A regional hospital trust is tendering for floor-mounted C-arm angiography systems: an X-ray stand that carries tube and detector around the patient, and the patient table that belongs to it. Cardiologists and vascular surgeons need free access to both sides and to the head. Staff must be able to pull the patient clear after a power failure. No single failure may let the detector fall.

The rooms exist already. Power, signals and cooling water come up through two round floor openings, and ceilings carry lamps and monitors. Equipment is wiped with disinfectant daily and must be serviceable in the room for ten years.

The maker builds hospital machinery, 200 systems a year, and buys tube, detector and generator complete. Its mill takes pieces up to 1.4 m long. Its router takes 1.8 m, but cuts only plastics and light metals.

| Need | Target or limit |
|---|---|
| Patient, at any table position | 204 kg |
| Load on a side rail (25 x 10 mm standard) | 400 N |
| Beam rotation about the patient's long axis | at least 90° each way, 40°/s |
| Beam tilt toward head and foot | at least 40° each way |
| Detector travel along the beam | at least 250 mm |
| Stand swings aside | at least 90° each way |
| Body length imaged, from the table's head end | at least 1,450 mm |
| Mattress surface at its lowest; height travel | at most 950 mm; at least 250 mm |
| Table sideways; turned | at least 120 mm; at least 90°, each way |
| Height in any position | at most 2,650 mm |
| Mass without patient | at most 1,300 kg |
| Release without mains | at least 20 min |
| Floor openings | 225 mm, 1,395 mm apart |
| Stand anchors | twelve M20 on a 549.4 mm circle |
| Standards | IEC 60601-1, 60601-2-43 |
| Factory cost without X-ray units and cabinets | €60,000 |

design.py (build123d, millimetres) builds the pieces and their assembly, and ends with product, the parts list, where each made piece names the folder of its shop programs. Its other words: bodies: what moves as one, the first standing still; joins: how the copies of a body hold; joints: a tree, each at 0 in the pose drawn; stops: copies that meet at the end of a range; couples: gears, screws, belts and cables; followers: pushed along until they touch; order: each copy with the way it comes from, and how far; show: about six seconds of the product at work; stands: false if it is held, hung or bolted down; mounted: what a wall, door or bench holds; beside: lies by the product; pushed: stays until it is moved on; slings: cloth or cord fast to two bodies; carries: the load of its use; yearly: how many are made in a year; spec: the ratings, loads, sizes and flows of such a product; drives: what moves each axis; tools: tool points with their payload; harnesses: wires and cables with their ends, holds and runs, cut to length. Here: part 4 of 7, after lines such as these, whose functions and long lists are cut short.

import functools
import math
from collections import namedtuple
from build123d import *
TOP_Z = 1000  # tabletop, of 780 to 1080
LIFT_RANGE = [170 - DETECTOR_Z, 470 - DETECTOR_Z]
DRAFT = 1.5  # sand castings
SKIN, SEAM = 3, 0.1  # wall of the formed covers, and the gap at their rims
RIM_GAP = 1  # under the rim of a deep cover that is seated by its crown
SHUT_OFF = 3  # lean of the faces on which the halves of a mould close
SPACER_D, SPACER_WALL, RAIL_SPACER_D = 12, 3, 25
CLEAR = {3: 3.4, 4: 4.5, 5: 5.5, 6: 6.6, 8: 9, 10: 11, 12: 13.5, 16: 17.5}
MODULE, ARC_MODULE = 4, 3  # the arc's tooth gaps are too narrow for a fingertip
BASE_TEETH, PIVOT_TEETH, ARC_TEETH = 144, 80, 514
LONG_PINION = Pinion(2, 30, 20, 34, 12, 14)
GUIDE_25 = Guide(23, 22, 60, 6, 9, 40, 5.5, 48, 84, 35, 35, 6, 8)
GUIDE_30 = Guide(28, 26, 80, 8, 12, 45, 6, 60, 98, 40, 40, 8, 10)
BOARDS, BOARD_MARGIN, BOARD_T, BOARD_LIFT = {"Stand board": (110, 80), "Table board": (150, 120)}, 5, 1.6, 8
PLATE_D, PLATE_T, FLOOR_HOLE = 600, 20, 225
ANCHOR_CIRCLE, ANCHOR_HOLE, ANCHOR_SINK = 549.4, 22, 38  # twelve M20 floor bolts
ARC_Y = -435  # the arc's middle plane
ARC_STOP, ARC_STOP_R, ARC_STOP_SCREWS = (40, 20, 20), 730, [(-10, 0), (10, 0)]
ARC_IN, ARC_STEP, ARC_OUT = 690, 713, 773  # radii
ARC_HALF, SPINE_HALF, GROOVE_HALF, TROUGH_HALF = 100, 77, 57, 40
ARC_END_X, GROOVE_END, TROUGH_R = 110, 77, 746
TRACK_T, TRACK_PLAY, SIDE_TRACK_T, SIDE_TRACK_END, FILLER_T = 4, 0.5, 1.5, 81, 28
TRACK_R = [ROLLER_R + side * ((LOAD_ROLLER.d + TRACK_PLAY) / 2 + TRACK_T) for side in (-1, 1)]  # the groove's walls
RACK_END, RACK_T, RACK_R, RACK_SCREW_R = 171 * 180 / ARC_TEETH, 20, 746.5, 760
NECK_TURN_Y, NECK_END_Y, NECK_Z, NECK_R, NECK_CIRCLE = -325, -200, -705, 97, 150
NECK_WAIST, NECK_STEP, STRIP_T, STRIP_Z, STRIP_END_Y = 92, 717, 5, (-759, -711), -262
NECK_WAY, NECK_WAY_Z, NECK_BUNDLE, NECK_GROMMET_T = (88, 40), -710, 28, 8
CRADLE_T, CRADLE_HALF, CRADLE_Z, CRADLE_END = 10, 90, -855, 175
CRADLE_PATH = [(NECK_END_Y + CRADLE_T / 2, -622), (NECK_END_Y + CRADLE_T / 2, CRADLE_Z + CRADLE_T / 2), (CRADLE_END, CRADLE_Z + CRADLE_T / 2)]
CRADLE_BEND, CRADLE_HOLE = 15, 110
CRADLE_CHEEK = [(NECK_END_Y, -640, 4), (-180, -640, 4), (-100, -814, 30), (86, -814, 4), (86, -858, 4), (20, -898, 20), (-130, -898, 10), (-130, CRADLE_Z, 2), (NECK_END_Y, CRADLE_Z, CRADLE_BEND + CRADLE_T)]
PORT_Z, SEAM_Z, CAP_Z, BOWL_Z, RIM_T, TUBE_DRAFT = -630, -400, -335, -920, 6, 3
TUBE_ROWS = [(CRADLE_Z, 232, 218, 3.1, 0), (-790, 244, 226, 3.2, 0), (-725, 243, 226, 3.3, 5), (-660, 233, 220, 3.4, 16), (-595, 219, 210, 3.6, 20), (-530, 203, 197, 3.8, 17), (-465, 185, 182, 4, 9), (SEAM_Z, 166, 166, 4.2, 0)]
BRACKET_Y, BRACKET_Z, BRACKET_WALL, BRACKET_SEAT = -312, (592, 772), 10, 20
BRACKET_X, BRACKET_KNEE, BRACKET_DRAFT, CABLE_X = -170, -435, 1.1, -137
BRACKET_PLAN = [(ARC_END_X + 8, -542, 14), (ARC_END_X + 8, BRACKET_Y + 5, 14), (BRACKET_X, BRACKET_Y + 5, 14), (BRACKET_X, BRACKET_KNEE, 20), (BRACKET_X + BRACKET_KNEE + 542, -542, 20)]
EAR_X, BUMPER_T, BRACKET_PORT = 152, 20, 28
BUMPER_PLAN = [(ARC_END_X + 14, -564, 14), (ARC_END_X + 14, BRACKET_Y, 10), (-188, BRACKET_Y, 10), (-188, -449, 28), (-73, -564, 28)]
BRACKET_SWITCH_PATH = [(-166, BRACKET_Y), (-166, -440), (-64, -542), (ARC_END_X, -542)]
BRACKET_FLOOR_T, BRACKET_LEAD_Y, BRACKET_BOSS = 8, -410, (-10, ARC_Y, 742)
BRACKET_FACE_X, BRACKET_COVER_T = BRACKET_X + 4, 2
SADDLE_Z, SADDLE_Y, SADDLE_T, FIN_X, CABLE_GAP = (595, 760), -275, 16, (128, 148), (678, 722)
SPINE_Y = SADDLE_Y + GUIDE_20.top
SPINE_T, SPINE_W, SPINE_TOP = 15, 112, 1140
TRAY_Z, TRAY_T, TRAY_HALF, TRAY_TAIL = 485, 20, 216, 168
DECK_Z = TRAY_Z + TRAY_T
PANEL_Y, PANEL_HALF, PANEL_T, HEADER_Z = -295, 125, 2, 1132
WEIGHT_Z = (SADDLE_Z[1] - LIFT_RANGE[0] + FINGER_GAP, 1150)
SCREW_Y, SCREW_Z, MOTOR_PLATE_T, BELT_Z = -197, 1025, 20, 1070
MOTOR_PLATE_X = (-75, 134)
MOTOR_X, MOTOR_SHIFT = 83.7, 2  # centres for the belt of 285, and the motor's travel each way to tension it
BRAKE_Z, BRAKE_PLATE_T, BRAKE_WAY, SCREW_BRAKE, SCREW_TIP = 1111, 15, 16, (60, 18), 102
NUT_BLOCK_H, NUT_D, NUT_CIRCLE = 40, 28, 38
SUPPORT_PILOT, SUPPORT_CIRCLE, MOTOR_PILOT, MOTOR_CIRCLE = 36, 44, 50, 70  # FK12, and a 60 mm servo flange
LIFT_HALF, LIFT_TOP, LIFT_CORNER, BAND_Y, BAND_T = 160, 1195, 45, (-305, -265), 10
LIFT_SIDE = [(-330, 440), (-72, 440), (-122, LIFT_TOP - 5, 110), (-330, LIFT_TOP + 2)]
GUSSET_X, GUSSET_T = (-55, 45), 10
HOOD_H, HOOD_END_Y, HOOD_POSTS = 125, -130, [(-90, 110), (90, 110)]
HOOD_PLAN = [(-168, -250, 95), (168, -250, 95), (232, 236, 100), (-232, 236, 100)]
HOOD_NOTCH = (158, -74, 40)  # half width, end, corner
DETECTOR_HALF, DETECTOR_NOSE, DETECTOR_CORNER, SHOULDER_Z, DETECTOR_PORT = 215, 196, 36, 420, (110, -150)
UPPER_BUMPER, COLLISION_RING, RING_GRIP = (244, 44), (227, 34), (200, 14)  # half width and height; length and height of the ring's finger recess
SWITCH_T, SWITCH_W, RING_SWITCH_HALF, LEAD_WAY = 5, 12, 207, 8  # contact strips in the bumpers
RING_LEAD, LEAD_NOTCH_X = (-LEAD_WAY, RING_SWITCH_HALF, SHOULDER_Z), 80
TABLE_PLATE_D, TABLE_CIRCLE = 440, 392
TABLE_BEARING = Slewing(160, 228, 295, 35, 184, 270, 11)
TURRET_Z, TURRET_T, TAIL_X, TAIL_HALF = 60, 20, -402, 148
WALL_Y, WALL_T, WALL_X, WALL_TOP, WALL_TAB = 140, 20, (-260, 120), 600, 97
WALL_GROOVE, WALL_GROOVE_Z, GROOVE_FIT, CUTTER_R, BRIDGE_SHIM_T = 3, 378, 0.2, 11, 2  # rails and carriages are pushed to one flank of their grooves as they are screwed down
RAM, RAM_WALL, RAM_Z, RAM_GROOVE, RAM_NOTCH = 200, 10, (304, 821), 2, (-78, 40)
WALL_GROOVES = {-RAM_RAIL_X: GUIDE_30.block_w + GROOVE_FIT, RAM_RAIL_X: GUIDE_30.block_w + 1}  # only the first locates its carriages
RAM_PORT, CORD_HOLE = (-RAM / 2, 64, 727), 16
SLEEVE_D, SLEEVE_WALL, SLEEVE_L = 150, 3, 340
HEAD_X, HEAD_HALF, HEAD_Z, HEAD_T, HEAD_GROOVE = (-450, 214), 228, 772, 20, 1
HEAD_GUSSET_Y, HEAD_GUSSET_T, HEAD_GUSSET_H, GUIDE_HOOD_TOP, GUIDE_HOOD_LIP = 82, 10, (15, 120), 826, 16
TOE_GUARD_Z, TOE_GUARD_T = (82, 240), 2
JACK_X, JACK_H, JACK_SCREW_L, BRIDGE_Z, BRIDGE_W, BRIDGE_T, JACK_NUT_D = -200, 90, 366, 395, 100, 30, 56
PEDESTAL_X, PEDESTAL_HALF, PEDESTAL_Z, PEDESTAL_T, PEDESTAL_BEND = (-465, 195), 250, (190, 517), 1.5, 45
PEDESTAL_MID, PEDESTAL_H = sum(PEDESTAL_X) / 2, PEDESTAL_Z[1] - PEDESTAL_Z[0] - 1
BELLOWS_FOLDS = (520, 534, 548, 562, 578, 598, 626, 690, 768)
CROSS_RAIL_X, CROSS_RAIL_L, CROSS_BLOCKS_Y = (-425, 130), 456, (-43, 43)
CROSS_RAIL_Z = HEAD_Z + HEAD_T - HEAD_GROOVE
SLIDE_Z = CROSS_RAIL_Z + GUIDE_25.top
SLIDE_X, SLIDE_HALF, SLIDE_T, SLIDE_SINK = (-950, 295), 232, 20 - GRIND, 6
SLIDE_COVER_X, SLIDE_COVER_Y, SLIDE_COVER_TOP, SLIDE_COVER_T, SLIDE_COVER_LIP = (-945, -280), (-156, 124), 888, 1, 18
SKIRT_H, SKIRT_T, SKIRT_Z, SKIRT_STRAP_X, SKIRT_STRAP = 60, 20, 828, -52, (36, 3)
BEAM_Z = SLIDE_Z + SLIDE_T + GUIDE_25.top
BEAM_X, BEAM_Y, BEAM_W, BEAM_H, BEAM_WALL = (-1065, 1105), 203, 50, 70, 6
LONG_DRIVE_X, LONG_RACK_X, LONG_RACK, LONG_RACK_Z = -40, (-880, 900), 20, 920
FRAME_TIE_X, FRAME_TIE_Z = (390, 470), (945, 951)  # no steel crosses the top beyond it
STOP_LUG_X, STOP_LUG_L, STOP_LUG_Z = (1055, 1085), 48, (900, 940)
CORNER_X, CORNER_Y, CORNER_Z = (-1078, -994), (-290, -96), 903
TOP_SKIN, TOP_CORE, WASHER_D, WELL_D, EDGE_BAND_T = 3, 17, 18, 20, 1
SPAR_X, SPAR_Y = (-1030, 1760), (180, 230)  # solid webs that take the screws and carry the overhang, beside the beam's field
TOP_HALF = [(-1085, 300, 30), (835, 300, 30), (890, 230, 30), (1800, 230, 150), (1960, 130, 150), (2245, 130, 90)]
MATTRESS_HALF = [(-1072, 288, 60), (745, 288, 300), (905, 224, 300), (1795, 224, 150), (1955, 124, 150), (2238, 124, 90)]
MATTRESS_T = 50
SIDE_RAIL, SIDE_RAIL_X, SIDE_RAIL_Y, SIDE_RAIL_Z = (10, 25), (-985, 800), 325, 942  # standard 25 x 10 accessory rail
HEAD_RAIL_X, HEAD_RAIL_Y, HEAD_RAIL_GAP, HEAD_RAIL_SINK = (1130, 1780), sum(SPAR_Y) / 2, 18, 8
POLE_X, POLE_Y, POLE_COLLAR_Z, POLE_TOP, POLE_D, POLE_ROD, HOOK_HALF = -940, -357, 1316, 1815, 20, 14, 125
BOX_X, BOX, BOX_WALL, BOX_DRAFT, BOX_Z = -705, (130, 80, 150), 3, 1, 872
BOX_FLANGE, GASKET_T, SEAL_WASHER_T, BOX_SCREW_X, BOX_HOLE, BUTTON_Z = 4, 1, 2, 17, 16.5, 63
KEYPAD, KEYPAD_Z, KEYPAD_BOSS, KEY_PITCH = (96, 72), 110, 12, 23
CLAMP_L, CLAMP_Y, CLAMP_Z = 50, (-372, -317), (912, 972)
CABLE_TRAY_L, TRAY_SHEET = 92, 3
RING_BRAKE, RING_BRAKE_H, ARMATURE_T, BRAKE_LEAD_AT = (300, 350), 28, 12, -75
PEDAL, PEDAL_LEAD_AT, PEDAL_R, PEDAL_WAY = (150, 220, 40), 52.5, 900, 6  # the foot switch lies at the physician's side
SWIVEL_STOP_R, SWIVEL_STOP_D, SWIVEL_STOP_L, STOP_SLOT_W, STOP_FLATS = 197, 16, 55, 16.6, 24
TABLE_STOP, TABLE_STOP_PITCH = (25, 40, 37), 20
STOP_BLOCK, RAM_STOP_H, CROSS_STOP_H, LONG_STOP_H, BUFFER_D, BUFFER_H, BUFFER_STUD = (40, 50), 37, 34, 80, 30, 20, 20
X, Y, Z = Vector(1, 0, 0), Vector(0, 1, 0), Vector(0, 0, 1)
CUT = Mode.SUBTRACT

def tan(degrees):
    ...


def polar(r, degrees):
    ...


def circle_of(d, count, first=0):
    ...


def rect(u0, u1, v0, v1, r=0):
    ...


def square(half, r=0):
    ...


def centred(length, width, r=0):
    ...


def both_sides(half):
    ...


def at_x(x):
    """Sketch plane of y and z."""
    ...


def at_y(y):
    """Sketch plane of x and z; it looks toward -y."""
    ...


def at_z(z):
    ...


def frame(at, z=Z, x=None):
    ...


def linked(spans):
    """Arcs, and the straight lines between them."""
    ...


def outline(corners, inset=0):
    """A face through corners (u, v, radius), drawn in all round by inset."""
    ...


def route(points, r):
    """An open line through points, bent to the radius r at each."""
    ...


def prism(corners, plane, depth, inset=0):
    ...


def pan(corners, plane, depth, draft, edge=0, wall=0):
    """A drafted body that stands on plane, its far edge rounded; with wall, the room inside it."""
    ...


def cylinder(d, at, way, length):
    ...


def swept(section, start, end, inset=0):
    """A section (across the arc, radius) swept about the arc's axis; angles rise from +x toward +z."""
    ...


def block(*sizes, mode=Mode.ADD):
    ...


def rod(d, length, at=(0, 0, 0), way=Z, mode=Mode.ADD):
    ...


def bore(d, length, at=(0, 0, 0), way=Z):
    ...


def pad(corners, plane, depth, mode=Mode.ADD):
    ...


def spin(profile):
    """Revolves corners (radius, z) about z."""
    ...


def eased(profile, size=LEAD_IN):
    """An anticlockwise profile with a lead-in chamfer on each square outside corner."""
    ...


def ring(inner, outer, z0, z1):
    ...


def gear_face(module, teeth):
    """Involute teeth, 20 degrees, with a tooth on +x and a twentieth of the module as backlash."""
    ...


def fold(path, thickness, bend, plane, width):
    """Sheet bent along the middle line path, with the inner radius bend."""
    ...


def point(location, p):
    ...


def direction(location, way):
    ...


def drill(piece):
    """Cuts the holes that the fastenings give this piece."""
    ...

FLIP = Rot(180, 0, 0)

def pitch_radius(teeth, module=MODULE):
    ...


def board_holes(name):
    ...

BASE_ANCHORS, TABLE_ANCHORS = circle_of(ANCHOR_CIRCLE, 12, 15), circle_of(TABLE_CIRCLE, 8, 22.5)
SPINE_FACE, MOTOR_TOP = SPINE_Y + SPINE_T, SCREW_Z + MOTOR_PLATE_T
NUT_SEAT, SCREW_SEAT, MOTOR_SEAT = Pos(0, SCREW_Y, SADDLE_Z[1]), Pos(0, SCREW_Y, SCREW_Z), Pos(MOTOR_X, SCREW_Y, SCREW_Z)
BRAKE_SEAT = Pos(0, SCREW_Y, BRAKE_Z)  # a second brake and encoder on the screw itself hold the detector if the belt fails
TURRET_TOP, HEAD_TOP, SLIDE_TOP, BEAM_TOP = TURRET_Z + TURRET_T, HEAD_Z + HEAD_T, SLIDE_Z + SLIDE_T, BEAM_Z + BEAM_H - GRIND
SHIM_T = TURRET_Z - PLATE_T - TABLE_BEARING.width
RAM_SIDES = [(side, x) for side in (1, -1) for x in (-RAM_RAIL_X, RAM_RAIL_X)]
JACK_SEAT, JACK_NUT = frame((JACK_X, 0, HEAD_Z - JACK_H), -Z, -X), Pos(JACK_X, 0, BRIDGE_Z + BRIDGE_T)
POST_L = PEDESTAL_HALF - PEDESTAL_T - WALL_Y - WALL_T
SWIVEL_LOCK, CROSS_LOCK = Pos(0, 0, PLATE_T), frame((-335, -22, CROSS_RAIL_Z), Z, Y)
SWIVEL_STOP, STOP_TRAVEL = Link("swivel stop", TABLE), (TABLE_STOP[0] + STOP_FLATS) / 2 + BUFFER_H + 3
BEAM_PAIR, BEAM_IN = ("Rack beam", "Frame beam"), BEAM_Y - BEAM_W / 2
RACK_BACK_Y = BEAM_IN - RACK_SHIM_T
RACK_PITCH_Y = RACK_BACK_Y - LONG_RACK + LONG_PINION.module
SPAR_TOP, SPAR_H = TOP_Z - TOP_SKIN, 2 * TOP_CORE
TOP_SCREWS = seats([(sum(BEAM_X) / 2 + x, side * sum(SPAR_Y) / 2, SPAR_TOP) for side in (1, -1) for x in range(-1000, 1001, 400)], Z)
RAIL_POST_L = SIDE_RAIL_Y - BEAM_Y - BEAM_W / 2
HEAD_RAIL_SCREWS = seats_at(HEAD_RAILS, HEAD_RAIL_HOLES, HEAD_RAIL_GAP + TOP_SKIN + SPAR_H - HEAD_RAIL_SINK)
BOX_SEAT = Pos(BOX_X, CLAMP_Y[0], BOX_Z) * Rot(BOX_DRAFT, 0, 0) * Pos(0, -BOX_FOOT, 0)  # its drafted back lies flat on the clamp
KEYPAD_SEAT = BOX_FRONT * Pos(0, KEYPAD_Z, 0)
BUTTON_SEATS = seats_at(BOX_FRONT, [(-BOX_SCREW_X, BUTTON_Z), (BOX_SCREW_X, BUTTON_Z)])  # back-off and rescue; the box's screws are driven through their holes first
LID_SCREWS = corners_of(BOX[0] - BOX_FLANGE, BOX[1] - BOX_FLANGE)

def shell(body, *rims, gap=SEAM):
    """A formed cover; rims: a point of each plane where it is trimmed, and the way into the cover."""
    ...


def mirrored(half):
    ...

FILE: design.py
def make_arc_stop():
    return make_stop("Arc stop", ARC_STOP[2], ARC_STOP[:2])


def make_side_track():
    with BuildPart() as strip:
        add(swept(rect(-SIDE_TRACK_T / 2, SIDE_TRACK_T / 2, TRACK_R[1], ARC_OUT), -SIDE_TRACK_END, SIDE_TRACK_END))
    return strip.part


def arc_gear_blank(proud=0):
    face = Plane.XY.rotated((0, 0, -RACK_END)) * (Plane.XZ * outline(rect(RACK_R, ARC_OUT + 5, 0, RACK_T)))
    with BuildPart() as blank:
        add(Solid.revolve(face, 2 * RACK_END, Axis.Z))
        extrude(gear_face(ARC_MODULE + 2 * proud / ARC_TEETH, ARC_TEETH), RACK_T, mode=Mode.INTERSECT)
    return blank.part


def make_arc_gear():
    with BuildPart() as gear:
        add(arc_gear_blank())
        drill("Arc gear")
    return gear.part


# ================================================================ X-ray head
def end_height(r):
    return -math.sqrt(r * r - ARC_END_X ** 2)


def round_the_corner(section, before, after):
    """A section (across, height) led from the arc's end through a quarter turn toward the beam."""
    start = Plane((ARC_END_X, ARC_Y, 0), x_dir=Y, z_dir=X) * outline(section)
    axis = Axis((ARC_END_X, NECK_TURN_Y, 0), -Z)
    run = [Solid.revolve(start, 90, axis), Solid.extrude(start.rotate(axis, 90), Y * (NECK_END_Y - NECK_TURN_Y + after))]
    return run + [Solid.extrude(start, X * before)] if before else run


def flare(rows):
    """A loft along y through ellipses: y, half width, half height."""
    return Solid.make_loft([Wire([Edge.make_ellipse(a, b, Plane((0, y, NECK_Z), x_dir=X, z_dir=Y))]) for y, a, b in rows])


NECK_SECTION = mirrored([(ARC_HALF - 1, end_height(ARC_IN), 10), (ARC_HALF, NECK_Z), (ARC_HALF - 0.5, end_height(NECK_STEP), 3), (NECK_WAIST, end_height(NECK_STEP), 1.5), (NECK_WAIST - 1, end_height(ARC_OUT), 6)])
NECK_FLARE = [(-345, 60, 18), (-310, 74, 34), (-275, 84, 56), (-250, 90, 76), (-232, NECK_R - 1, NECK_R - 2)]


def neck_outside(stock=0):
    with BuildPart() as neck:
        add(round_the_corner(NECK_SECTION, stock, -30))
        add(flare(NECK_FLARE))
        rod(2 * NECK_R, NECK_END_Y - NECK_FLARE[-1][0] + stock, (0, NECK_FLARE[-1][0], NECK_Z), Y)
    return neck.part


def neck_core(stock=0):
    with BuildPart() as core:
        add(round_the_corner([(u, NECK_WAY_Z + v, r) for u, v, r in centred(*NECK_WAY, 10)], 50, -40))
        add(Solid.make_cone(12, 62, 70, Plane((0, -305, NECK_Z), z_dir=Y)))
        rod(124, 95, (0, -235, NECK_Z), Y)
        block(ARC_END_X + stock, ARC_END_X + 60, ARC_Y - ARC_HALF - 8, ARC_Y + ARC_HALF + 8, -ARC_OUT, 20 - ARC_IN)  # prints
        rod(2 * NECK_R + 12, 40, (0, NECK_END_Y + stock, NECK_Z), Y)
    return core.part


def make_tube_neck():
    with BuildPart() as neck:
        add(neck_outside())
        add(neck_core(), mode=CUT)
        drill("Tube neck")
    return neck.part


def make_neck_grommet():
    with BuildPart() as grommet:
        pad(centred(NECK_WAY[0] + 0.6, NECK_WAY[1] + 0.6, 10), Plane.XY, NECK_GROMMET_T)
        bore(NECK_BUNDLE, NECK_GROMMET_T)
        block(0, NECK_WAY[0], -0.25, 0.25, 0, NECK_GROMMET_T, mode=CUT)  # the slit opens round the bundle
    return grommet.part


STRIP_R = NECK_TURN_Y - ARC_Y + NECK_WAIST
STRIP_PATH = [(ARC_END_X + 12, ARC_Y - NECK_WAIST - STRIP_T / 2), (-NECK_WAIST - STRIP_T / 2, ARC_Y - NECK_WAIST - STRIP_T / 2), (-NECK_WAIST - STRIP_T / 2, STRIP_END_Y)]


def make_neck_strip():
    with BuildPart() as strip:  # hides the screws of the neck
        fold(STRIP_PATH, STRIP_T, STRIP_R, at_z(STRIP_Z[0]), STRIP_Z[1] - STRIP_Z[0])
    return strip.part


def make_tube_cradle():
    with BuildPart() as cradle:
        fold(CRADLE_PATH, CRADLE_T, CRADLE_BEND, at_x(-CRADLE_HALF), 2 * CRADLE_HALF)
        bore(CRADLE_HOLE, CRADLE_T, (0, NECK_END_Y, NECK_Z), Y)
        drill("Tube cradle")
    return cradle.part


def make_cradle_cheek():
    with BuildPart() as cheek:
        pad(CRADLE_CHEEK, at_x(0), CRADLE_T)
    return cheek.part


def tube_girth(k, wall=0):
    """Half the tube cover's outline at row k, from -y round +x to +y."""
    def spot(row, a):
        z, long, wide, n, scoop = TUBE_ROWS[row]
        c, s = polar(1, a)
        r = (abs(c / long) ** n + abs(s / wide) ** n) ** (-1 / n) - scoop * math.exp(-(a / 22) ** 2)
        return Vector(r * c, r * s * (1 - tan(TUBE_DRAFT) * r * c / wide), z)

    points = []
    for a in range(-90, 91, 10):
        normal = (spot(k, a + 1) - spot(k, a - 1)).cross(spot(min(k + 1, len(TUBE_ROWS) - 1), a) - spot(max(k - 1, 0), a)).normalized()
        level = Vector(normal.X * (abs(a) < 90), normal.Y)
        points.append(spot(k, a) - level * (wall / level.length ** 2))
    return points

def tube_cover_body(side, wall=0):
    girths = [[Vector(p.X * side, p.Y, p.Z) for p in tube_girth(k, wall)] for k in range(len(TUBE_ROWS))]
    lean = tan(TUBE_DRAFT)
    return Solid.make_loft([Wire([Edge.make_spline(g, [Vector(side, lean), Vector(-side, lean)], parameters=[35.0 * i for i in range(len(g))], scale=False), Edge.make_line(g[-1], g[0])]) for g in girths])


NECK_HOLE, NECK_COLLAR_Y = 2 * NECK_R + 5, -228


def collared(side, wall=0, end=NECK_COLLAR_Y):
    collar = cylinder(NECK_HOLE + 2 * (SKIN - wall), (0, 0, NECK_Z), -Y, -end)
    return tube_cover_body(side, wall) + collar.split(Plane.YZ, Keep.TOP if side > 0 else Keep.BOTTOM)


def make_tube_cover(side):
    with BuildPart() as cover:
        shell(functools.partial(collared, side), (Vector(), X * side), (Z * CRADLE_Z, Z), (Z * SEAM_Z, -Z))
    return cover.part


def make_front_tube_cover():
    return make_tube_cover(-1)


def make_rear_tube_cover():
    return make_tube_cover(1)


def make_rim(piece, row, depth, window):
    """Half a bulkhead, bonded to the end of a tube cover."""
    girth = tube_girth(row)
    with BuildPart() as rim:
        extrude(Face(linked([girth[k:k + 3] for k in range(0, len(girth) - 1, 2)] + [girth[:1]])), depth, dir=Z)
        pad(square(window, 15), at_z(girth[0].Z), depth, CUT)
        drill(piece)
    return rim.part


def make_upper_rim():
    return make_rim("Upper rim", len(TUBE_ROWS) - 1, RIM_T, 84)


def make_lower_rim():
    return make_rim("Lower rim", 0, -RIM_T, 135)


def cap_body(wall=0):
    return pan(square(163, 82), at_z(SEAM_Z + RIM_T), CAP_Z - SEAM_Z - RIM_T, 14, 26, wall)


def make_tube_cap():
    with BuildPart() as cap:
        shell(cap_body, (Z * (SEAM_Z + RIM_T), Z), gap=RIM_GAP)
        drill("Tube cap")
    return cap.part


def bowl_body(wall=0):
    return pan(rect(-228, 228, -214, 214, 160), at_z(CRADLE_Z - RIM_T), BOWL_Z - CRADLE_Z + RIM_T, 22, 70, wall)


def make_tube_bowl():
    with BuildPart() as bowl:
        shell(bowl_body, (Z * (CRADLE_Z - RIM_T), -Z), gap=RIM_GAP)
        drill("Tube bowl")
    return bowl.part


# ================================================================ Detector lift
BRACKET_ROOM = [(ARC_END_X - BRACKET_SEAT, -532, 8), (ARC_END_X - BRACKET_SEAT, BRACKET_Y - 22, 8), (-160, BRACKET_Y - 22, 8), (-160, -431, 12), (-59, -532, 12)]
BRACKET_WAYS = [(36, Vector(ARC_END_X, ARC_Y, 709), -X), (BRACKET_PORT, Vector(CABLE_X, BRACKET_Y, sum(CABLE_GAP) / 2), -Y)]


@functools.cache
def bracket_outside():
    low, height = at_z(BRACKET_Z[0]), BRACKET_Z[1] - BRACKET_Z[0]
    with BuildPart() as bracket:
        add(pan(BRACKET_PLAN, low, height, BRACKET_DRAFT, 6))
        add(pan(rect(60, EAR_X + 3, BRACKET_Y - 21, BRACKET_Y + 4.8, 8), low, height - 8, BRACKET_DRAFT, 4))
    return bracket.part


def bracket_room():
    return pan(BRACKET_ROOM, at_z(BRACKET_Z[0]), BRACKET_Z[1] - BRACKET_Z[0] - BRACKET_WALL, 0, 3) - pan(centred(34, 20, 4), Plane(BRACKET_BOSS), 25, -DRAFT)


def make_lift_bracket():
    with BuildPart() as bracket:
        add(bracket_outside())
        add(bracket_room(), mode=CUT)
        block(-200, 200, BRACKET_Y, -200, 500, 800, mode=CUT)
        block(ARC_END_X, 200, -600, BRACKET_Y - 22, 500, 800, mode=CUT)
        block(-200, BRACKET_FACE_X, -600, -200, 500, 800, mode=CUT)
        add(swept(rect(-SPINE_HALF - 3, SPINE_HALF + 3, pitch_radius(ARC_TEETH + 2, ARC_MODULE), ARC_OUT + 20), 80, 90), mode=CUT)  # near full tilt this corner passes under the upper wiper's lip
        for d, at, way in BRACKET_WAYS:
            bore(d, 30, at, way)
        drill("Lift bracket")
    return bracket.part


COVER_X, COVER_Y = BRACKET_FACE_X - BRACKET_COVER_T / 2, BRACKET_PLAN[0][1] - BRACKET_COVER_T
BRACKET_COVER_PATH = [(COVER_X, BRACKET_Y), (COVER_X, BRACKET_KNEE - 6), (COVER_X + BRACKET_KNEE - 6 - COVER_Y, COVER_Y), (ARC_END_X, COVER_Y)]


def make_bracket_cover():
    with BuildPart() as cover:
        fold(BRACKET_COVER_PATH, BRACKET_COVER_T, 2 * BRACKET_COVER_T, at_z(BRACKET_Z[0]), BRACKET_Z[1] - BRACKET_Z[0])
        drill("Bracket cover")
    return cover.part


BRACKET_FLOOR_PLANE = at_z(BRACKET_Z[0] - BRACKET_FLOOR_T)
BRACKET_FLOOR_PLAN = [(BRACKET_SWITCH_PATH[0][0], BRACKET_Y + SWITCH_T / 2), *((x, y, 10 + SWITCH_T / 2) for x, y in BRACKET_SWITCH_PATH[1:3]),
                      (ARC_END_X + SWITCH_T / 2, BRACKET_SWITCH_PATH[3][1]), (ARC_END_X + SWITCH_T / 2, BRACKET_Y + SWITCH_T / 2)]


def make_bracket_floor():
    with BuildPart() as plate:
        add(prism(BRACKET_FLOOR_PLAN, BRACKET_FLOOR_PLANE, BRACKET_FLOOR_T, SWITCH_T / 2))
        pad(rect(BRACKET_X - 10, BRACKET_X + 50, BRACKET_LEAD_Y - LEAD_WAY, BRACKET_LEAD_Y + LEAD_WAY, 4), BRACKET_FLOOR_PLANE, BRACKET_FLOOR_T, CUT)
        drill("Bracket floor")
    return plate.part


def bracket_bumper_room():
    return Solid.make_loft([(BRACKET_FLOOR_PLANE.offset(h) * outline(BRACKET_FLOOR_PLAN, -SWITCH_T / 2 - h * tan(SHUT_OFF))).outer_wire() for h in (0, BRACKET_FLOOR_T)], True)


def make_bracket_bumper():
    with BuildPart() as bumper:
        add(pan(BUMPER_PLAN, at_z(BRACKET_Z[0]), -BUMPER_T, 3, 6))
        add(bracket_bumper_room(), mode=CUT)
    return bumper.part


SADDLE_NOTCH_X, SADDLE_NOTCH_R = -118, 12


def make_lift_saddle():
    with BuildPart() as saddle:
        block(-FIN_X[1], FIN_X[1], BRACKET_Y, SADDLE_Y, *SADDLE_Z)
        block(-FIN_X[0], FIN_X[0], BRACKET_Y, SADDLE_Y - SADDLE_T, *SADDLE_Z, mode=CUT)  # the panel runs between the fins
        pad(rect(-200, SADDLE_NOTCH_X, *CABLE_GAP, SADDLE_NOTCH_R), at_y(SADDLE_Y), 40, CUT)
        drill("Lift saddle")
    return saddle.part


def make_nut_block():
    with BuildPart() as holder:
        block(-25, 25, SADDLE_Y, SCREW_Y + 24, SADDLE_Z[1] - NUT_BLOCK_H, SADDLE_Z[1])
        bore(NUT_D + 0.5, NUT_BLOCK_H, NUT_SEAT.position, -Z)
        drill("Nut block")
    return holder.part


def make_lift_spine():
    with BuildPart() as spine:
        pad(rect(-SPINE_W, SPINE_W, DECK_Z, SPINE_TOP, 2), at_y(SPINE_FACE), SPINE_T)
        pad(rect(-28, 28, SADDLE_Z[1] - NUT_BLOCK_H - LIFT_RANGE[1] - 10, SPINE_TOP + 10, 6), at_y(SPINE_FACE), SPINE_T, CUT)  # the nut block runs here
        drill("Lift spine")
    return spine.part


def make_gusset():
    with BuildPart() as gusset:
        pad([(SPINE_FACE, DECK_Z), (-108, DECK_Z), (-108, DECK_Z + 28, 6), (SPINE_FACE + 28, 620, 6), (SPINE_FACE, 620)], at_x(0), GUSSET_T)
        drill("Gusset")
    return gusset.part


def tray_blank():
    half = [(TRAY_TAIL, PANEL_Y, 6), (TRAY_TAIL, -TRAY_HALF, 10), (TRAY_HALF, -TRAY_HALF, DETECTOR_CORNER), (TRAY_HALF, TRAY_HALF, DETECTOR_CORNER)]
    with BuildPart() as tray:
        pad(mirrored(half), at_z(TRAY_Z), TRAY_T)
        bore(64, TRAY_T, (*DETECTOR_PORT, TRAY_Z))
        pad(rect(-2 * LEAD_WAY, 2 * LEAD_WAY, TRAY_HALF - 40, TRAY_HALF + 20, 6), at_z(TRAY_Z), TRAY_T, CUT)  # for the leads of both contact strips
    return tray.part


def make_detector_tray():
    with BuildPart() as tray:
        add(tray_blank())
        drill("Detector tray")
    return tray.part


def make_trim_weight():
    with BuildPart() as weight:
        block(-LIFT_HALF + BAND_T, LIFT_HALF - BAND_T, PANEL_Y, SPINE_Y, *WEIGHT_Z)
        drill("Trim weight")
    return weight.part


MOTOR_SLOTS = [(MOTOR_PILOT + 0.4, (0, 0)), *((CLEAR[5], p) for p in circle_of(MOTOR_CIRCLE, 4, 45))]


def make_motor_plate():
    with BuildPart() as plate:
        block(*MOTOR_PLATE_X, SPINE_FACE, SPINE_FACE + 70, SCREW_Z, MOTOR_TOP)
        bore(SUPPORT_PILOT, MOTOR_PLATE_T, SCREW_SEAT.position)
        with BuildSketch(Plane(MOTOR_SEAT)):
            for width, centre in MOTOR_SLOTS:
                with Locations(centre):
                    SlotCenterToCenter(2 * MOTOR_SHIFT, width)
        extrude(amount=MOTOR_PLATE_T, mode=CUT)
        drill("Motor plate")
    return plate.part


def make_brake_plate():
    with BuildPart() as plate:
        block(-50, 50, SPINE_FACE, SPINE_FACE + 70, BRAKE_Z - BRAKE_PLATE_T, BRAKE_Z)
        bore(BRAKE_WAY, BRAKE_PLATE_T, BRAKE_SEAT.position, -Z)
        drill("Brake plate")
    return plate.part


def make_lift_header():
    half, top = LIFT_HALF - BAND_T - 1, LIFT_TOP - BAND_T - 1
    with BuildPart() as header:
        pad(mirrored([(half, HEADER_Z, 2), (half, top, LIFT_CORNER - BAND_T)]), at_y(PANEL_Y - PANEL_T), PANEL_T)
        drill("Lift header")
    return header.part


def make_lift_panel():
    with BuildPart() as panel:
        pad(rect(-PANEL_HALF, PANEL_HALF, TRAY_Z, LIFT_TOP - BAND_T - 2, 6), at_y(PANEL_Y), PANEL_T)
        drill("Lift panel")
    return panel.part


BAND_PATH = mirrored([(LIFT_HALF - BAND_T / 2, DECK_Z), (LIFT_HALF - BAND_T / 2, LIFT_TOP - BAND_T / 2)])


def make_lift_band():
    with BuildPart() as band:
        fold(BAND_PATH, BAND_T, LIFT_CORNER - BAND_T, at_y(BAND_Y[1]), BAND_Y[1] - BAND_Y[0])
        drill("Lift band")
    return band.part


def lift_cover_body(wall=0):
    body = (pan(rect(-LIFT_HALF, LIFT_HALF, 460, 1300), at_y(BAND_Y[1]), -250, 2, 0, wall) & prism(LIFT_SIDE, at_x(-200), 400, wall)).solid()
    ridges = [e for e in body.edges() if abs((e @ 0.5).X) > 100 and (e @ 0.5).Y > BAND_Y[1] + 5 and (e @ 0.5).Z > DECK_Z]
    return body.fillet(LIFT_CORNER - wall, ridges)


def make_lift_cover():
    with BuildPart() as cover:
        shell(lift_cover_body, (Y * BAND_Y[1], Y), (Z * DECK_Z, Z))
        bore(4 * LEAD_WAY, 60, (LEAD_NOTCH_X, HOOD_NOTCH[1] - 30, DECK_Z), Y)  # under the hood, for the contact strips' leads
    return cover.part


def hood_body(wall=0):
    return pan(HOOD_PLAN, at_z(DECK_Z), HOOD_H, 5, 75, wall)


def make_detector_hood():
    half, end, corner = HOOD_NOTCH
    with BuildPart() as hood:
        shell(hood_body, (Z * DECK_Z, Z), gap=RIM_GAP)
        split(bisect_by=at_y(HOOD_END_Y), keep=Keep.BOTTOM)
        pad(rect(-half, half, -300, end, corner), at_z(DECK_Z), HOOD_H, CUT)
        drill("Detector hood")
    return hood.part


def make_bumper(top, outer, height, inner, room):
    with BuildPart() as bumper:
        add(pan(square(outer, 55), at_z(top), -height, 3, 10))
        add(pan(square(inner + 1, DETECTOR_CORNER), at_z(top), -height, -1), mode=CUT)
        add(room, mode=CUT)
    return bumper.part


def upper_bumper_room():
    """For the tray with its contact strip, and the tray's tail."""
    rim, tail = square(TRAY_HALF + SWITCH_T, DETECTOR_CORNER + SWITCH_T), rect(-TRAY_TAIL - 2, TRAY_TAIL + 2, -UPPER_BUMPER[0] - 20, 0, 8)
    return pan(rim, at_z(TRAY_Z), TRAY_T, -1) + pan(tail, at_z(TRAY_Z), TRAY_T, -SHUT_OFF)


def ring_switch_edge(side):
    return square(RING_SWITCH_HALF + side * SWITCH_W / 2, DETECTOR_CORNER + side * SWITCH_W / 2)


def collision_ring_room():
    """The groove for the contact strip, and the finger recess."""
    floor, (length, height) = at_z(SHOULDER_Z - SWITCH_T), RING_GRIP
    groove = pan(ring_switch_edge(1), floor, SWITCH_T, -1) - pan(ring_switch_edge(-1), floor, SWITCH_T, 1)
    return [groove, pan(rect(-length / 2, length / 2, -COLLISION_RING[0] - 10, -DETECTOR_HALF - 3, 8), at_z(SHOULDER_Z), -height, 3)]


def make_upper_bumper():
    return make_bumper(DECK_Z, *UPPER_BUMPER, DETECTOR_HALF, upper_bumper_room())


def make_collision_ring():
    return make_bumper(SHOULDER_Z, *COLLISION_RING, DETECTOR_NOSE, collision_ring_room())


# ================================================================ Table
def table_plate_blank(stock=0):
    with BuildPart() as plate:
        spin(ring(FLOOR_HOLE, TABLE_PLATE_D, -stock, PLATE_T + stock))
        pad(rect(FLOOR_HOLE / 4, RING_BRAKE[1] / 2 - 2, -10, 10, 8), at_z(-stock).rotated((0, 0, BRAKE_LEAD_AT)), PLATE_T + 2 * stock, CUT)  # the brake's lead runs here, under the bearing
    return plate.part


def make_table_plate():
    with BuildPart() as plate:
        add(table_plate_blank())
        pad(rect(0, TABLE_PLATE_D, -PEDAL_WAY / 2, PEDAL_WAY / 2), Plane.XY.rotated((0, 0, PEDAL_LEAD_AT)), PEDAL_WAY, CUT)  # for the foot switch's lead
        with Locations(*[(x, y, PLATE_T) for x, y in TABLE_ANCHORS]):
            CounterSinkHole(ANCHOR_HOLE / 2, ANCHOR_SINK / 2, counter_sink_angle=90)
        drill("Table plate")
    return plate.part


def make_bearing_shim(stock=0):
    with BuildPart() as shim:  # ground to set the tooth brake's gap
        spin(ring(TABLE_BEARING.bore, 212, -stock, SHIM_T + stock))
        drill("Bearing shim")
    return shim.part


def turret_blank(stock=0):
    plane, thickness = at_z(TURRET_Z - stock), TURRET_T + 2 * stock
    with BuildPart() as plate:
        pad(both_sides([(TAIL_X, TAIL_HALF, 10), (-300, TAIL_HALF, 20), (-265, 196, 20), (196, 196, 90)]), plane, thickness)
        bore(SLEEVE_D + 0.2, thickness, plane.origin)
        pad(rect(-360, -225, -90, 90, 25), plane, thickness, CUT)
        x, y = TABLE_ANCHORS[0]
        pad(rect(x - 22, x + 60, y - 22, y + 22, 20), plane, thickness, CUT)  # turned over each floor bolt in turn
    return plate.part


def make_turret_plate():
    with BuildPart() as plate:
        add(turret_blank())
        with BuildSketch(at_z(TURRET_Z)), Locations((-SWIVEL_STOP_R, 0)):
            SlotOverall(2 * STOP_TRAVEL + SWIVEL_STOP_D, STOP_SLOT_W, rotation=90)
        extrude(amount=TURRET_T, mode=CUT)
        drill("Turret plate")
    return plate.part


TRAY_PATH = mirrored([(TAIL_HALF + TRAY_SHEET / 2, z) for z in (TURRET_TOP, PEDAL_WAY + 10)])  # it swings over the foot switch's lead


def make_cable_tray():
    with BuildPart() as tray:
        fold(TRAY_PATH, TRAY_SHEET, TRAY_SHEET, at_x(TAIL_X), CABLE_TRAY_L)
        drill("Cable tray")
    return tray.part


def make_cable_sleeve():
    return make_round(ring(SLEEVE_D - 2 * SLEEVE_WALL, SLEEVE_D, 0, SLEEVE_L))


def wall_blank(side, stock=0):
    (x0, x1), plane = WALL_X, at_y(side * WALL_Y)
    with BuildPart() as wall:
        pad([(x0, TURRET_TOP - stock), (x1, TURRET_TOP - stock), (x1, PEDESTAL_Z[1]), *mirrored([(WALL_TAB, PEDESTAL_Z[1]), (WALL_TAB, WALL_TOP, 4)]), (x0, PEDESTAL_Z[1])], plane, -side * WALL_T)
        pad(rect(-190, 70, 255, 345, 40), plane, -side * WALL_T, CUT)
    return wall.part


def make_wall(piece, side):
    with BuildPart() as wall:
        add(wall_blank(side))
        for x, width in WALL_GROOVES.items():
            pad(rect(x - width / 2, x + width / 2, WALL_GROOVE_Z, WALL_TOP + 20, CUTTER_R), at_y(side * WALL_Y), -side * WALL_GROOVE, CUT)
        drill(piece)
    return wall.part


def make_column_wall():
    return make_wall("Column wall", -1)


def make_far_column_wall():
    return make_wall("Far column wall", 1)


def make_bridge_shim(thickness=BRIDGE_SHIM_T):
    with BuildPart() as shim:
        pad(centred(BRIDGE_W, BRIDGE_T, 3), Plane.XY, thickness)
        drill("Bridge shim")
    return shim.part


def make_column_tie():
    with BuildPart() as tie:
        pad(rect(-WALL_Y - WALL_T - 4, WALL_Y + WALL_T + 4, TURRET_TOP + 4, 512, 8), at_x(WALL_X[1]), 8)
        pad(rect(-100, 100, 230, 450, 50), at_x(WALL_X[1]), 8, CUT)
        drill("Column tie")
    return tie.part


def make_toe_guard():
    with BuildPart() as guard:  # with the walls and the tie, it closes the room that ram and screw come down into
        pad(rect(-WALL_Y - WALL_T, WALL_Y + WALL_T, *TOE_GUARD_Z, 5), at_x(WALL_X[0]), -TOE_GUARD_T)
        drill("Toe guard")
    return guard.part


def make_nut_bridge():
    with BuildPart() as bridge:
        block(JACK_X - BRIDGE_W / 2, JACK_X + BRIDGE_W / 2, -WALL_Y, WALL_Y - BRIDGE_SHIM_T, BRIDGE_Z, BRIDGE_Z + BRIDGE_T)
        bore(JACK_NUT_D + 0.5, BRIDGE_T, JACK_NUT.position, -Z)
        drill("Nut bridge")
    return bridge.part


def hollow_section(corners, wall, plane, length):
    pad(corners, plane, length)
    add(prism(corners, plane, length, wall), mode=CUT)


def make_ram():
    with BuildPart() as ram:
        hollow_section(square(RAM / 2, 2 * RAM_WALL), RAM_WALL, at_z(RAM_Z[0]), RAM_Z[1] - RAM_Z[0])
        half = (GUIDE_30.width + GROOVE_FIT) / 2
        for side, x in RAM_SIDES:  # seats of the rails
            pad(rect(x - half, x + half, *RAM_Z), at_y(side * RAM / 2), side * RAM_GROOVE, CUT)
        pad(rect(*RAM_NOTCH, HEAD_TOP, RAM_Z[1] + 20, CUTTER_R), at_x(-RAM / 2), RAM_WALL, CUT)  # cable way
        bore(CORD_HOLE, RAM_WALL, RAM_PORT, X)
        drill("Ram")
    return ram.part


HEAD_ENDS = {"Head plate": HEAD_X[0], "Nose plate": HEAD_X[1]}
HEAD_SEATS = {"Head plate": (CROSS_RAIL_X[0], CROSS_LOCK.position.X), "Nose plate": CROSS_RAIL_X[1:]}


def head_blank(piece):
    tip = HEAD_ENDS[piece]
    with BuildPart() as plate:
        pad(both_sides([(math.copysign(RAM / 2, tip), HEAD_HALF, 0), (tip, HEAD_HALF, 10)]), at_z(HEAD_Z), HEAD_T)
    return plate.part


def make_head(piece):
    half = (GUIDE_25.width + GROOVE_FIT) / 2
    with BuildPart() as plate:
        add(head_blank(piece))
        for x in HEAD_SEATS[piece]:
            block(x - half, x + half, -HEAD_HALF, HEAD_HALF, CROSS_RAIL_Z, HEAD_TOP, mode=CUT)
        drill(piece)
    return plate.part


def make_head_plate():
    return make_head("Head plate")


def make_nose_plate():
    return make_head("Nose plate")


def make_head_gusset():
    tip, root = HEAD_X[0] + 15, -RAM / 2
    with BuildPart() as gusset:
        pad([(tip, HEAD_Z), (root, HEAD_Z), (root, HEAD_Z - HEAD_GUSSET_H[1]), (tip, HEAD_Z - HEAD_GUSSET_H[0])], at_y(HEAD_GUSSET_T / 2), HEAD_GUSSET_T)
        drill("Head gusset")
    return gusset.part


def make_guide_hood(piece, side):
    half, span = RAM / 2, lambda *ends: sorted(side * y for y in ends)
    with BuildPart() as hood:
        block(-half - SKIN, half + SKIN, *span(half + 2, HEAD_HALF), HEAD_TOP, GUIDE_HOOD_TOP)
        block(-half, half, *span(half, HEAD_HALF - 10), HEAD_TOP, GUIDE_HOOD_TOP - SKIN, mode=CUT)
        block(1 - half, half - 1, *span(HEAD_HALF - 10, HEAD_HALF), HEAD_Z, HEAD_TOP)  # carries the bellows between the two plates
        block(-half - GUIDE_HOOD_LIP, -half, *span(half + 2, HEAD_HALF), HEAD_TOP, HEAD_TOP + SKIN)
        drill(piece)
    return hood.part


def make_near_guide_hood():
    return make_guide_hood("Near guide hood", -1)


def make_far_guide_hood():
    return make_guide_hood("Far guide hood", 1)


PEDESTAL_PATH = [(x, y) for x, y, _ in both_sides([(1, PEDESTAL_HALF - PEDESTAL_T / 2, 0), (PEDESTAL_X[1] - PEDESTAL_MID - PEDESTAL_T / 2, PEDESTAL_HALF - PEDESTAL_T / 2, 0)])]
PEDESTAL_OUTLINE = rect(*PEDESTAL_X, -PEDESTAL_HALF, PEDESTAL_HALF, PEDESTAL_BEND + PEDESTAL_T)


def make_pedestal_cover():
    with BuildPart() as cover:
        fold(PEDESTAL_PATH, PEDESTAL_T, PEDESTAL_BEND, at_z(PEDESTAL_Z[0]), PEDESTAL_H)
        drill("Pedestal cover")
    return cover.part


def make_bellows_frame():
    plane, thickness = at_z(PEDESTAL_Z[1]), BELLOWS_FOLDS[0] - PEDESTAL_Z[1]
    with BuildPart() as deck:
        pad(PEDESTAL_OUTLINE, plane, thickness)
        pad(both_sides([(-440, WALL_Y + 2, 15), (-101, WALL_Y + 2, 3), (-101, 172, 3), (101, 172, 3), (101, WALL_Y + 2, 3), (150, WALL_Y + 2, 15)]), plane, thickness, CUT)
        drill("Bellows frame")
    return deck.part


def cross_plate_blank(stock=0):
    plane = at_z(SLIDE_Z - stock / 2)
    with BuildPart() as plate:
        pad(rect(*SLIDE_X, -SLIDE_HALF, SLIDE_HALF, 4), plane, SLIDE_T + stock)
        for window in ((-378, -258, -150, -52), (-396, -300, 35, 95), (-645, -590, -150, -60)):
            pad(rect(*window, 20), plane, SLIDE_T + stock, CUT)
    return plate.part


def make_cross_plate():
    with BuildPart() as plate:
        add(cross_plate_blank())
        drill("Cross plate")
    return plate.part


SLIDE_COVER_PATH = [(y + side * lip, z) for y, side in zip(SLIDE_COVER_Y, (-1, 1))
                    for lip, z in ((0, SLIDE_COVER_TOP - SLIDE_COVER_T / 2), (0, SLIDE_TOP + SLIDE_COVER_T / 2), (SLIDE_COVER_LIP, SLIDE_TOP + SLIDE_COVER_T / 2))[::side]]


def make_slide_cover():
    with BuildPart() as cover:
        fold(SLIDE_COVER_PATH, SLIDE_COVER_T, SLIDE_COVER_T, at_x(SLIDE_COVER_X[0]), SLIDE_COVER_X[1] - SLIDE_COVER_X[0])
        drill("Slide cover")
    return cover.part


def make_skirt_strap():
    width, thickness = SKIRT_STRAP
    with BuildPart() as strap:
        pad(rect(-SKIRT_H / 2, SKIRT_H / 2, -width / 2, width / 2, 3), Plane.XY, thickness)
        drill("Skirt strap")
    return strap.part


def make_cross_plate_beam():
    half = (SLIDE_X[1] - SLIDE_X[0]) / 2
    with BuildPart() as beam:
        block(-half, half, 0, SKIRT_T, SKIRT_Z, SKIRT_Z + SKIRT_H)
        drill("Cross plate beam")
    return beam.part


def make_stop(piece, height, plan=STOP_BLOCK):
    with BuildPart() as stop:
        Box(*plan, height, align=(Align.CENTER, Align.CENTER, Align.MIN))
        drill(piece)
    return stop.part


def make_table_stop():
    return make_stop("Table stop", TABLE_STOP[2], TABLE_STOP[:2])


def make_ram_stop():
    return make_stop("Ram stop", RAM_STOP_H)


def make_cross_stop():
    return make_stop("Cross stop", CROSS_STOP_H)


def make_long_stop():
    return make_stop("Long stop", LONG_STOP_H)


BEAM_SECTION = rect(-BEAM_W / 2, BEAM_W / 2, BEAM_TOP - BEAM_H, BEAM_TOP, 1.5 * BEAM_WALL)


def make_beam(piece):
    length = BEAM_X[1] - BEAM_X[0]
    with BuildPart() as beam:
        hollow_section(BEAM_SECTION, BEAM_WALL, at_x(-length / 2), length)
        split(bisect_by=at_z(BEAM_Z))  # seat of the rail
        drill(piece)
    return beam.part


def make_frame_beam():
    return make_beam("Frame beam")


def make_rack_beam():
    return make_beam("Rack beam")


def make_frame_bar():
    with BuildPart() as bar:
        hollow_section(BEAM_SECTION, BEAM_WALL, at_y(BEAM_IN), 2 * BEAM_IN)
    return bar.part


def make_frame_tie():
    with BuildPart() as tie:
        block(*FRAME_TIE_X, -BEAM_IN, BEAM_IN, *FRAME_TIE_Z)
    return tie.part


def make_stop_lug():
    with BuildPart() as lug:
        block(*STOP_LUG_X, -BEAM_IN, STOP_LUG_L - BEAM_IN, *STOP_LUG_Z)
    return lug.part


def make_corner_cover():
    (x0, x1), (y0, y1), beam, cap = CORNER_X, CORNER_Y, -BEAM_Y - BEAM_W / 2, BEAM_X[0] - 5
    with BuildPart() as cover:
        pad([(x1, beam), (x1, y0, 4), (x0, y0, 24), (x0, y1, 3), (cap, y1), (cap, beam)], at_z(CORNER_Z), BEAM_TOP - CORNER_Z - 0.3)
        drill("Corner cover")
    return cover.part


RACK_GAPS = range(-130, 147)  # counted from the pinion


def make_long_rack():
    m = LONG_PINION.module
    wide, narrow = (math.pi * m / 4 + m / 40 + depth * tan(20) for depth in (m, -1.25 * m))
    gap = [(-wide, -m), (-narrow, 1.25 * m), (narrow, 1.25 * m), (wide, -m)]
    teeth = [(LONG_DRIVE_X + (k + 0.5) * math.pi * m + x, RACK_PITCH_Y + y) for k in RACK_GAPS for x, y in gap]
    x0, x1 = LONG_RACK_X
    with BuildPart() as rack:
        pad([(x0, RACK_BACK_Y), (x0, RACK_PITCH_Y - m), *teeth, (x1, RACK_PITCH_Y - m), (x1, RACK_BACK_Y)], at_z(LONG_RACK_Z), LONG_RACK)
        drill("Long rack")
    return rack.part


def make_lower_skin():
    with BuildPart() as skin:
        pad(both_sides(TOP_HALF), Plane.XY, TOP_SKIN)
        drill("Lower skin")
    return skin.part


def make_top_spar():
    half = (SPAR_Y[1] - SPAR_Y[0]) / 2
    with BuildPart() as spar:
        block(*SPAR_X, -half, half, 0, SPAR_H)
        drill("Top spar")
    return spar.part


def make_top_core():
    (x0, x1), (inner, outer), waist = SPAR_X, SPAR_Y, TOP_HALF[2][0] - 8
    slot = [(x0, inner), (x1, inner), (x1, outer + 20), (waist, outer + 20), (waist, outer), (x0, outer)]
    with BuildPart() as core:
        pad(both_sides(TOP_HALF), Plane.XY, TOP_CORE)
        for side in (1, -1):
            pad([(x, side * y) for x, y in slot], Plane.XY, TOP_CORE, CUT)
    return core.part


def make_upper_skin():
    with BuildPart() as skin:
        pad(both_sides(TOP_HALF), Plane.XY, TOP_SKIN)
        with Locations(*[(seat.position.X, seat.position.Y) for seat in TOP_SCREWS + HEAD_RAIL_SCREWS]):
            Hole(WELL_D / 2)
    return skin.part


def make_edge_band():
    with BuildPart() as band:
        add(prism(both_sides(TOP_HALF), Plane.XY, TOP_Z - BEAM_TOP, -EDGE_BAND_T))
        pad(both_sides(TOP_HALF), Plane.XY, TOP_Z - BEAM_TOP, CUT)
    return band.part


def make_mattress():
    with BuildPart() as mattress:
        add(pan(both_sides(MATTRESS_HALF), Plane.XY, MATTRESS_T, 6, 32))
    return mattress.part


def make_side_rail():
    with BuildPart() as rail:
        block(*SIDE_RAIL_X, -SIDE_RAIL[0] / 2, SIDE_RAIL[0] / 2, -SIDE_RAIL[1] / 2, SIDE_RAIL[1] / 2)
        fillet(rail.edges().filter_by(Axis.X), 1)
        drill("Side rail")
    return rail.part


def make_head_rail():
    with BuildPart() as rail:
        block(*HEAD_RAIL_X, -SIDE_RAIL[0] / 2, SIDE_RAIL[0] / 2, -SIDE_RAIL[1], 0)
        drill("Head rail")
    return rail.part


def make_head_rail_spacer():
    return make_post("Head rail spacer", HEAD_RAIL_GAP, RAIL_SPACER_D)


def make_post(piece, length, d=14):
    with BuildPart() as post:
        rod(d, length)
        drill(piece)
    return post.part


def make_rail_post():
    return make_post("Rail post", RAIL_POST_L, 20)


def make_bowl_post():
    return make_post("Bowl post", CRADLE_Z - BOWL_Z - SKIN)


def make_hood_post():
    return make_post("Hood post", HOOD_H - SKIN)


def make_cover_post():
    return make_post("Cover post", POST_L)


CLAMP_SLOT = (-SIDE_RAIL_Y - SIDE_RAIL[0] - 0.2, -SIDE_RAIL_Y + 0.2, SIDE_RAIL_Z - SIDE_RAIL[1] / 2 - 1, SIDE_RAIL_Z + SIDE_RAIL[1] / 2)
CLAMP_MOUTH, POLE_FOOT = 21, CLAMP_Z[0] + 10


def make_rail_clamp():
    with BuildPart() as clamp:
        block(-CLAMP_L / 2, CLAMP_L / 2, *CLAMP_Y, *CLAMP_Z)
        block(-CLAMP_L, CLAMP_L, *CLAMP_SLOT, mode=CUT)  # slides on the 25 x 10 accessory rail
        block(-CLAMP_L, CLAMP_L, -SIDE_RAIL_Y, 0, SIDE_RAIL_Z - CLAMP_MOUTH / 2, SIDE_RAIL_Z + CLAMP_MOUTH / 2, mode=CUT)
        bore(POLE_D + 0.5, 60, (0, POLE_Y, POLE_FOOT))
        drill("Rail clamp")
    return clamp.part

def make_pole_tube():
    with BuildPart() as tube:
        spin(ring(POLE_ROD + 1, POLE_D, POLE_FOOT, POLE_COLLAR_Z))
    return tube.part


COLLAR_PROFILE = eased([(r, POLE_COLLAR_Z + z) for r, z in ((POLE_D / 2 + 0.05, -12), (15, -12), (15, 14), (POLE_ROD / 2 + 0.1, 14), (POLE_ROD / 2 + 0.1, 0), (POLE_D / 2 + 0.05, 0))])


def make_pole_collar():
    with BuildPart() as collar:
        spin(COLLAR_PROFILE)
        drill("Pole collar")
    return collar.part


def make_pole_rod():
    with BuildPart() as pole:
        rod(POLE_ROD, POLE_TOP - POLE_COLLAR_Z + 150, (0, 0, POLE_TOP), -Z)
    return pole.part


HOOK_WIRE, HOOK_BEND = 6, 12
HOOK_PATH = [(x, 0, POLE_TOP + HOOK_WIRE / 2 + z) for x, z in mirrored([(HOOK_HALF - 40, -34), (HOOK_HALF, -34), (HOOK_HALF, 0)])]


def bent_bar(points, r, d, wall=0):
    path = route(points, r)
    with BuildSketch(Plane(frame(path @ 0, path % 0))) as section:
        Circle(d / 2)
        if wall:
            Circle(d / 2 - wall, mode=CUT)
    sweep(section.sketch, path)


def make_pole_hook():
    with BuildPart() as hook:
        bent_bar(HOOK_PATH, HOOK_BEND, HOOK_WIRE)
    return hook.part


BOX_OUTLINE, LID_OUTLINE = centred(*BOX[:2], 16), centred(BOX[0] + 2 * BOX_FLANGE, BOX[1] + 2 * BOX_FLANGE, 6)
BOX_PORTS = [(KEYPAD_BOSS + 1, BOX_SEAT.inverse() * KEYPAD_SEAT), (BOX_HOLE, FLIP), *((BOX_HOLE, BOX_SEAT.inverse() * seat) for seat in BUTTON_SEATS)]


def box_rooms():
    """The inside, and the holes for the inserts."""
    return [pan(BOX_OUTLINE, at_z(BOX[2]), -BOX[2], BOX_DRAFT, 6, BOX_WALL), *(cylinder(5, (x, y, BOX[2]), -Z, 9) for x, y in LID_SCREWS)]


def box_moulding():
    with BuildPart() as box:
        add(pan(BOX_OUTLINE, at_z(BOX[2]), -BOX[2], BOX_DRAFT, 6))
        add(pan(LID_OUTLINE, at_z(BOX[2]), -BOX_WALL, BOX_DRAFT))
        for x, y in LID_SCREWS:  # the lid's screws stand outside the seal
            add(Solid.make_cone(5, 4.7, 11, Plane((x, y, BOX[2]), z_dir=-Z)))
        add(box_rooms(), mode=CUT)
    return box.part


def make_control_box():
    with BuildPart() as box:
        add(box_moulding())
        for d, seat in BOX_PORTS:
            bore(d, BOX_WALL + 2, point(seat, Z), direction(seat, -Z))
        drill("Control box")
    return box.part


def make_lid_gasket():
    with BuildPart() as gasket:
        pad(LID_OUTLINE, Plane.XY, GASKET_T)
        add(prism(BOX_OUTLINE, Plane.XY, GASKET_T, BOX_WALL), mode=CUT)
        drill("Lid gasket")
    return gasket.part


def make_control_lid():
    with BuildPart() as lid:
        pad(LID_OUTLINE, Plane.XY, BOX_WALL)
        with Locations((30, 0), (-25, 0)):
            Hole(22.3 / 2)  # IEC 60947 22 mm panel hole
        drill("Control lid")
    return lid.part


def make_board(piece):
    with BuildPart() as board:
        Box(*BOARDS[piece], BOARD_T, align=(Align.CENTER, Align.CENTER, Align.MIN))
        with Locations(*board_holes(piece)):
            Hole(1.6)
    return board.part


def make_stand_board():
    return make_board("Stand board")


def make_table_board():
    return make_board("Table board")
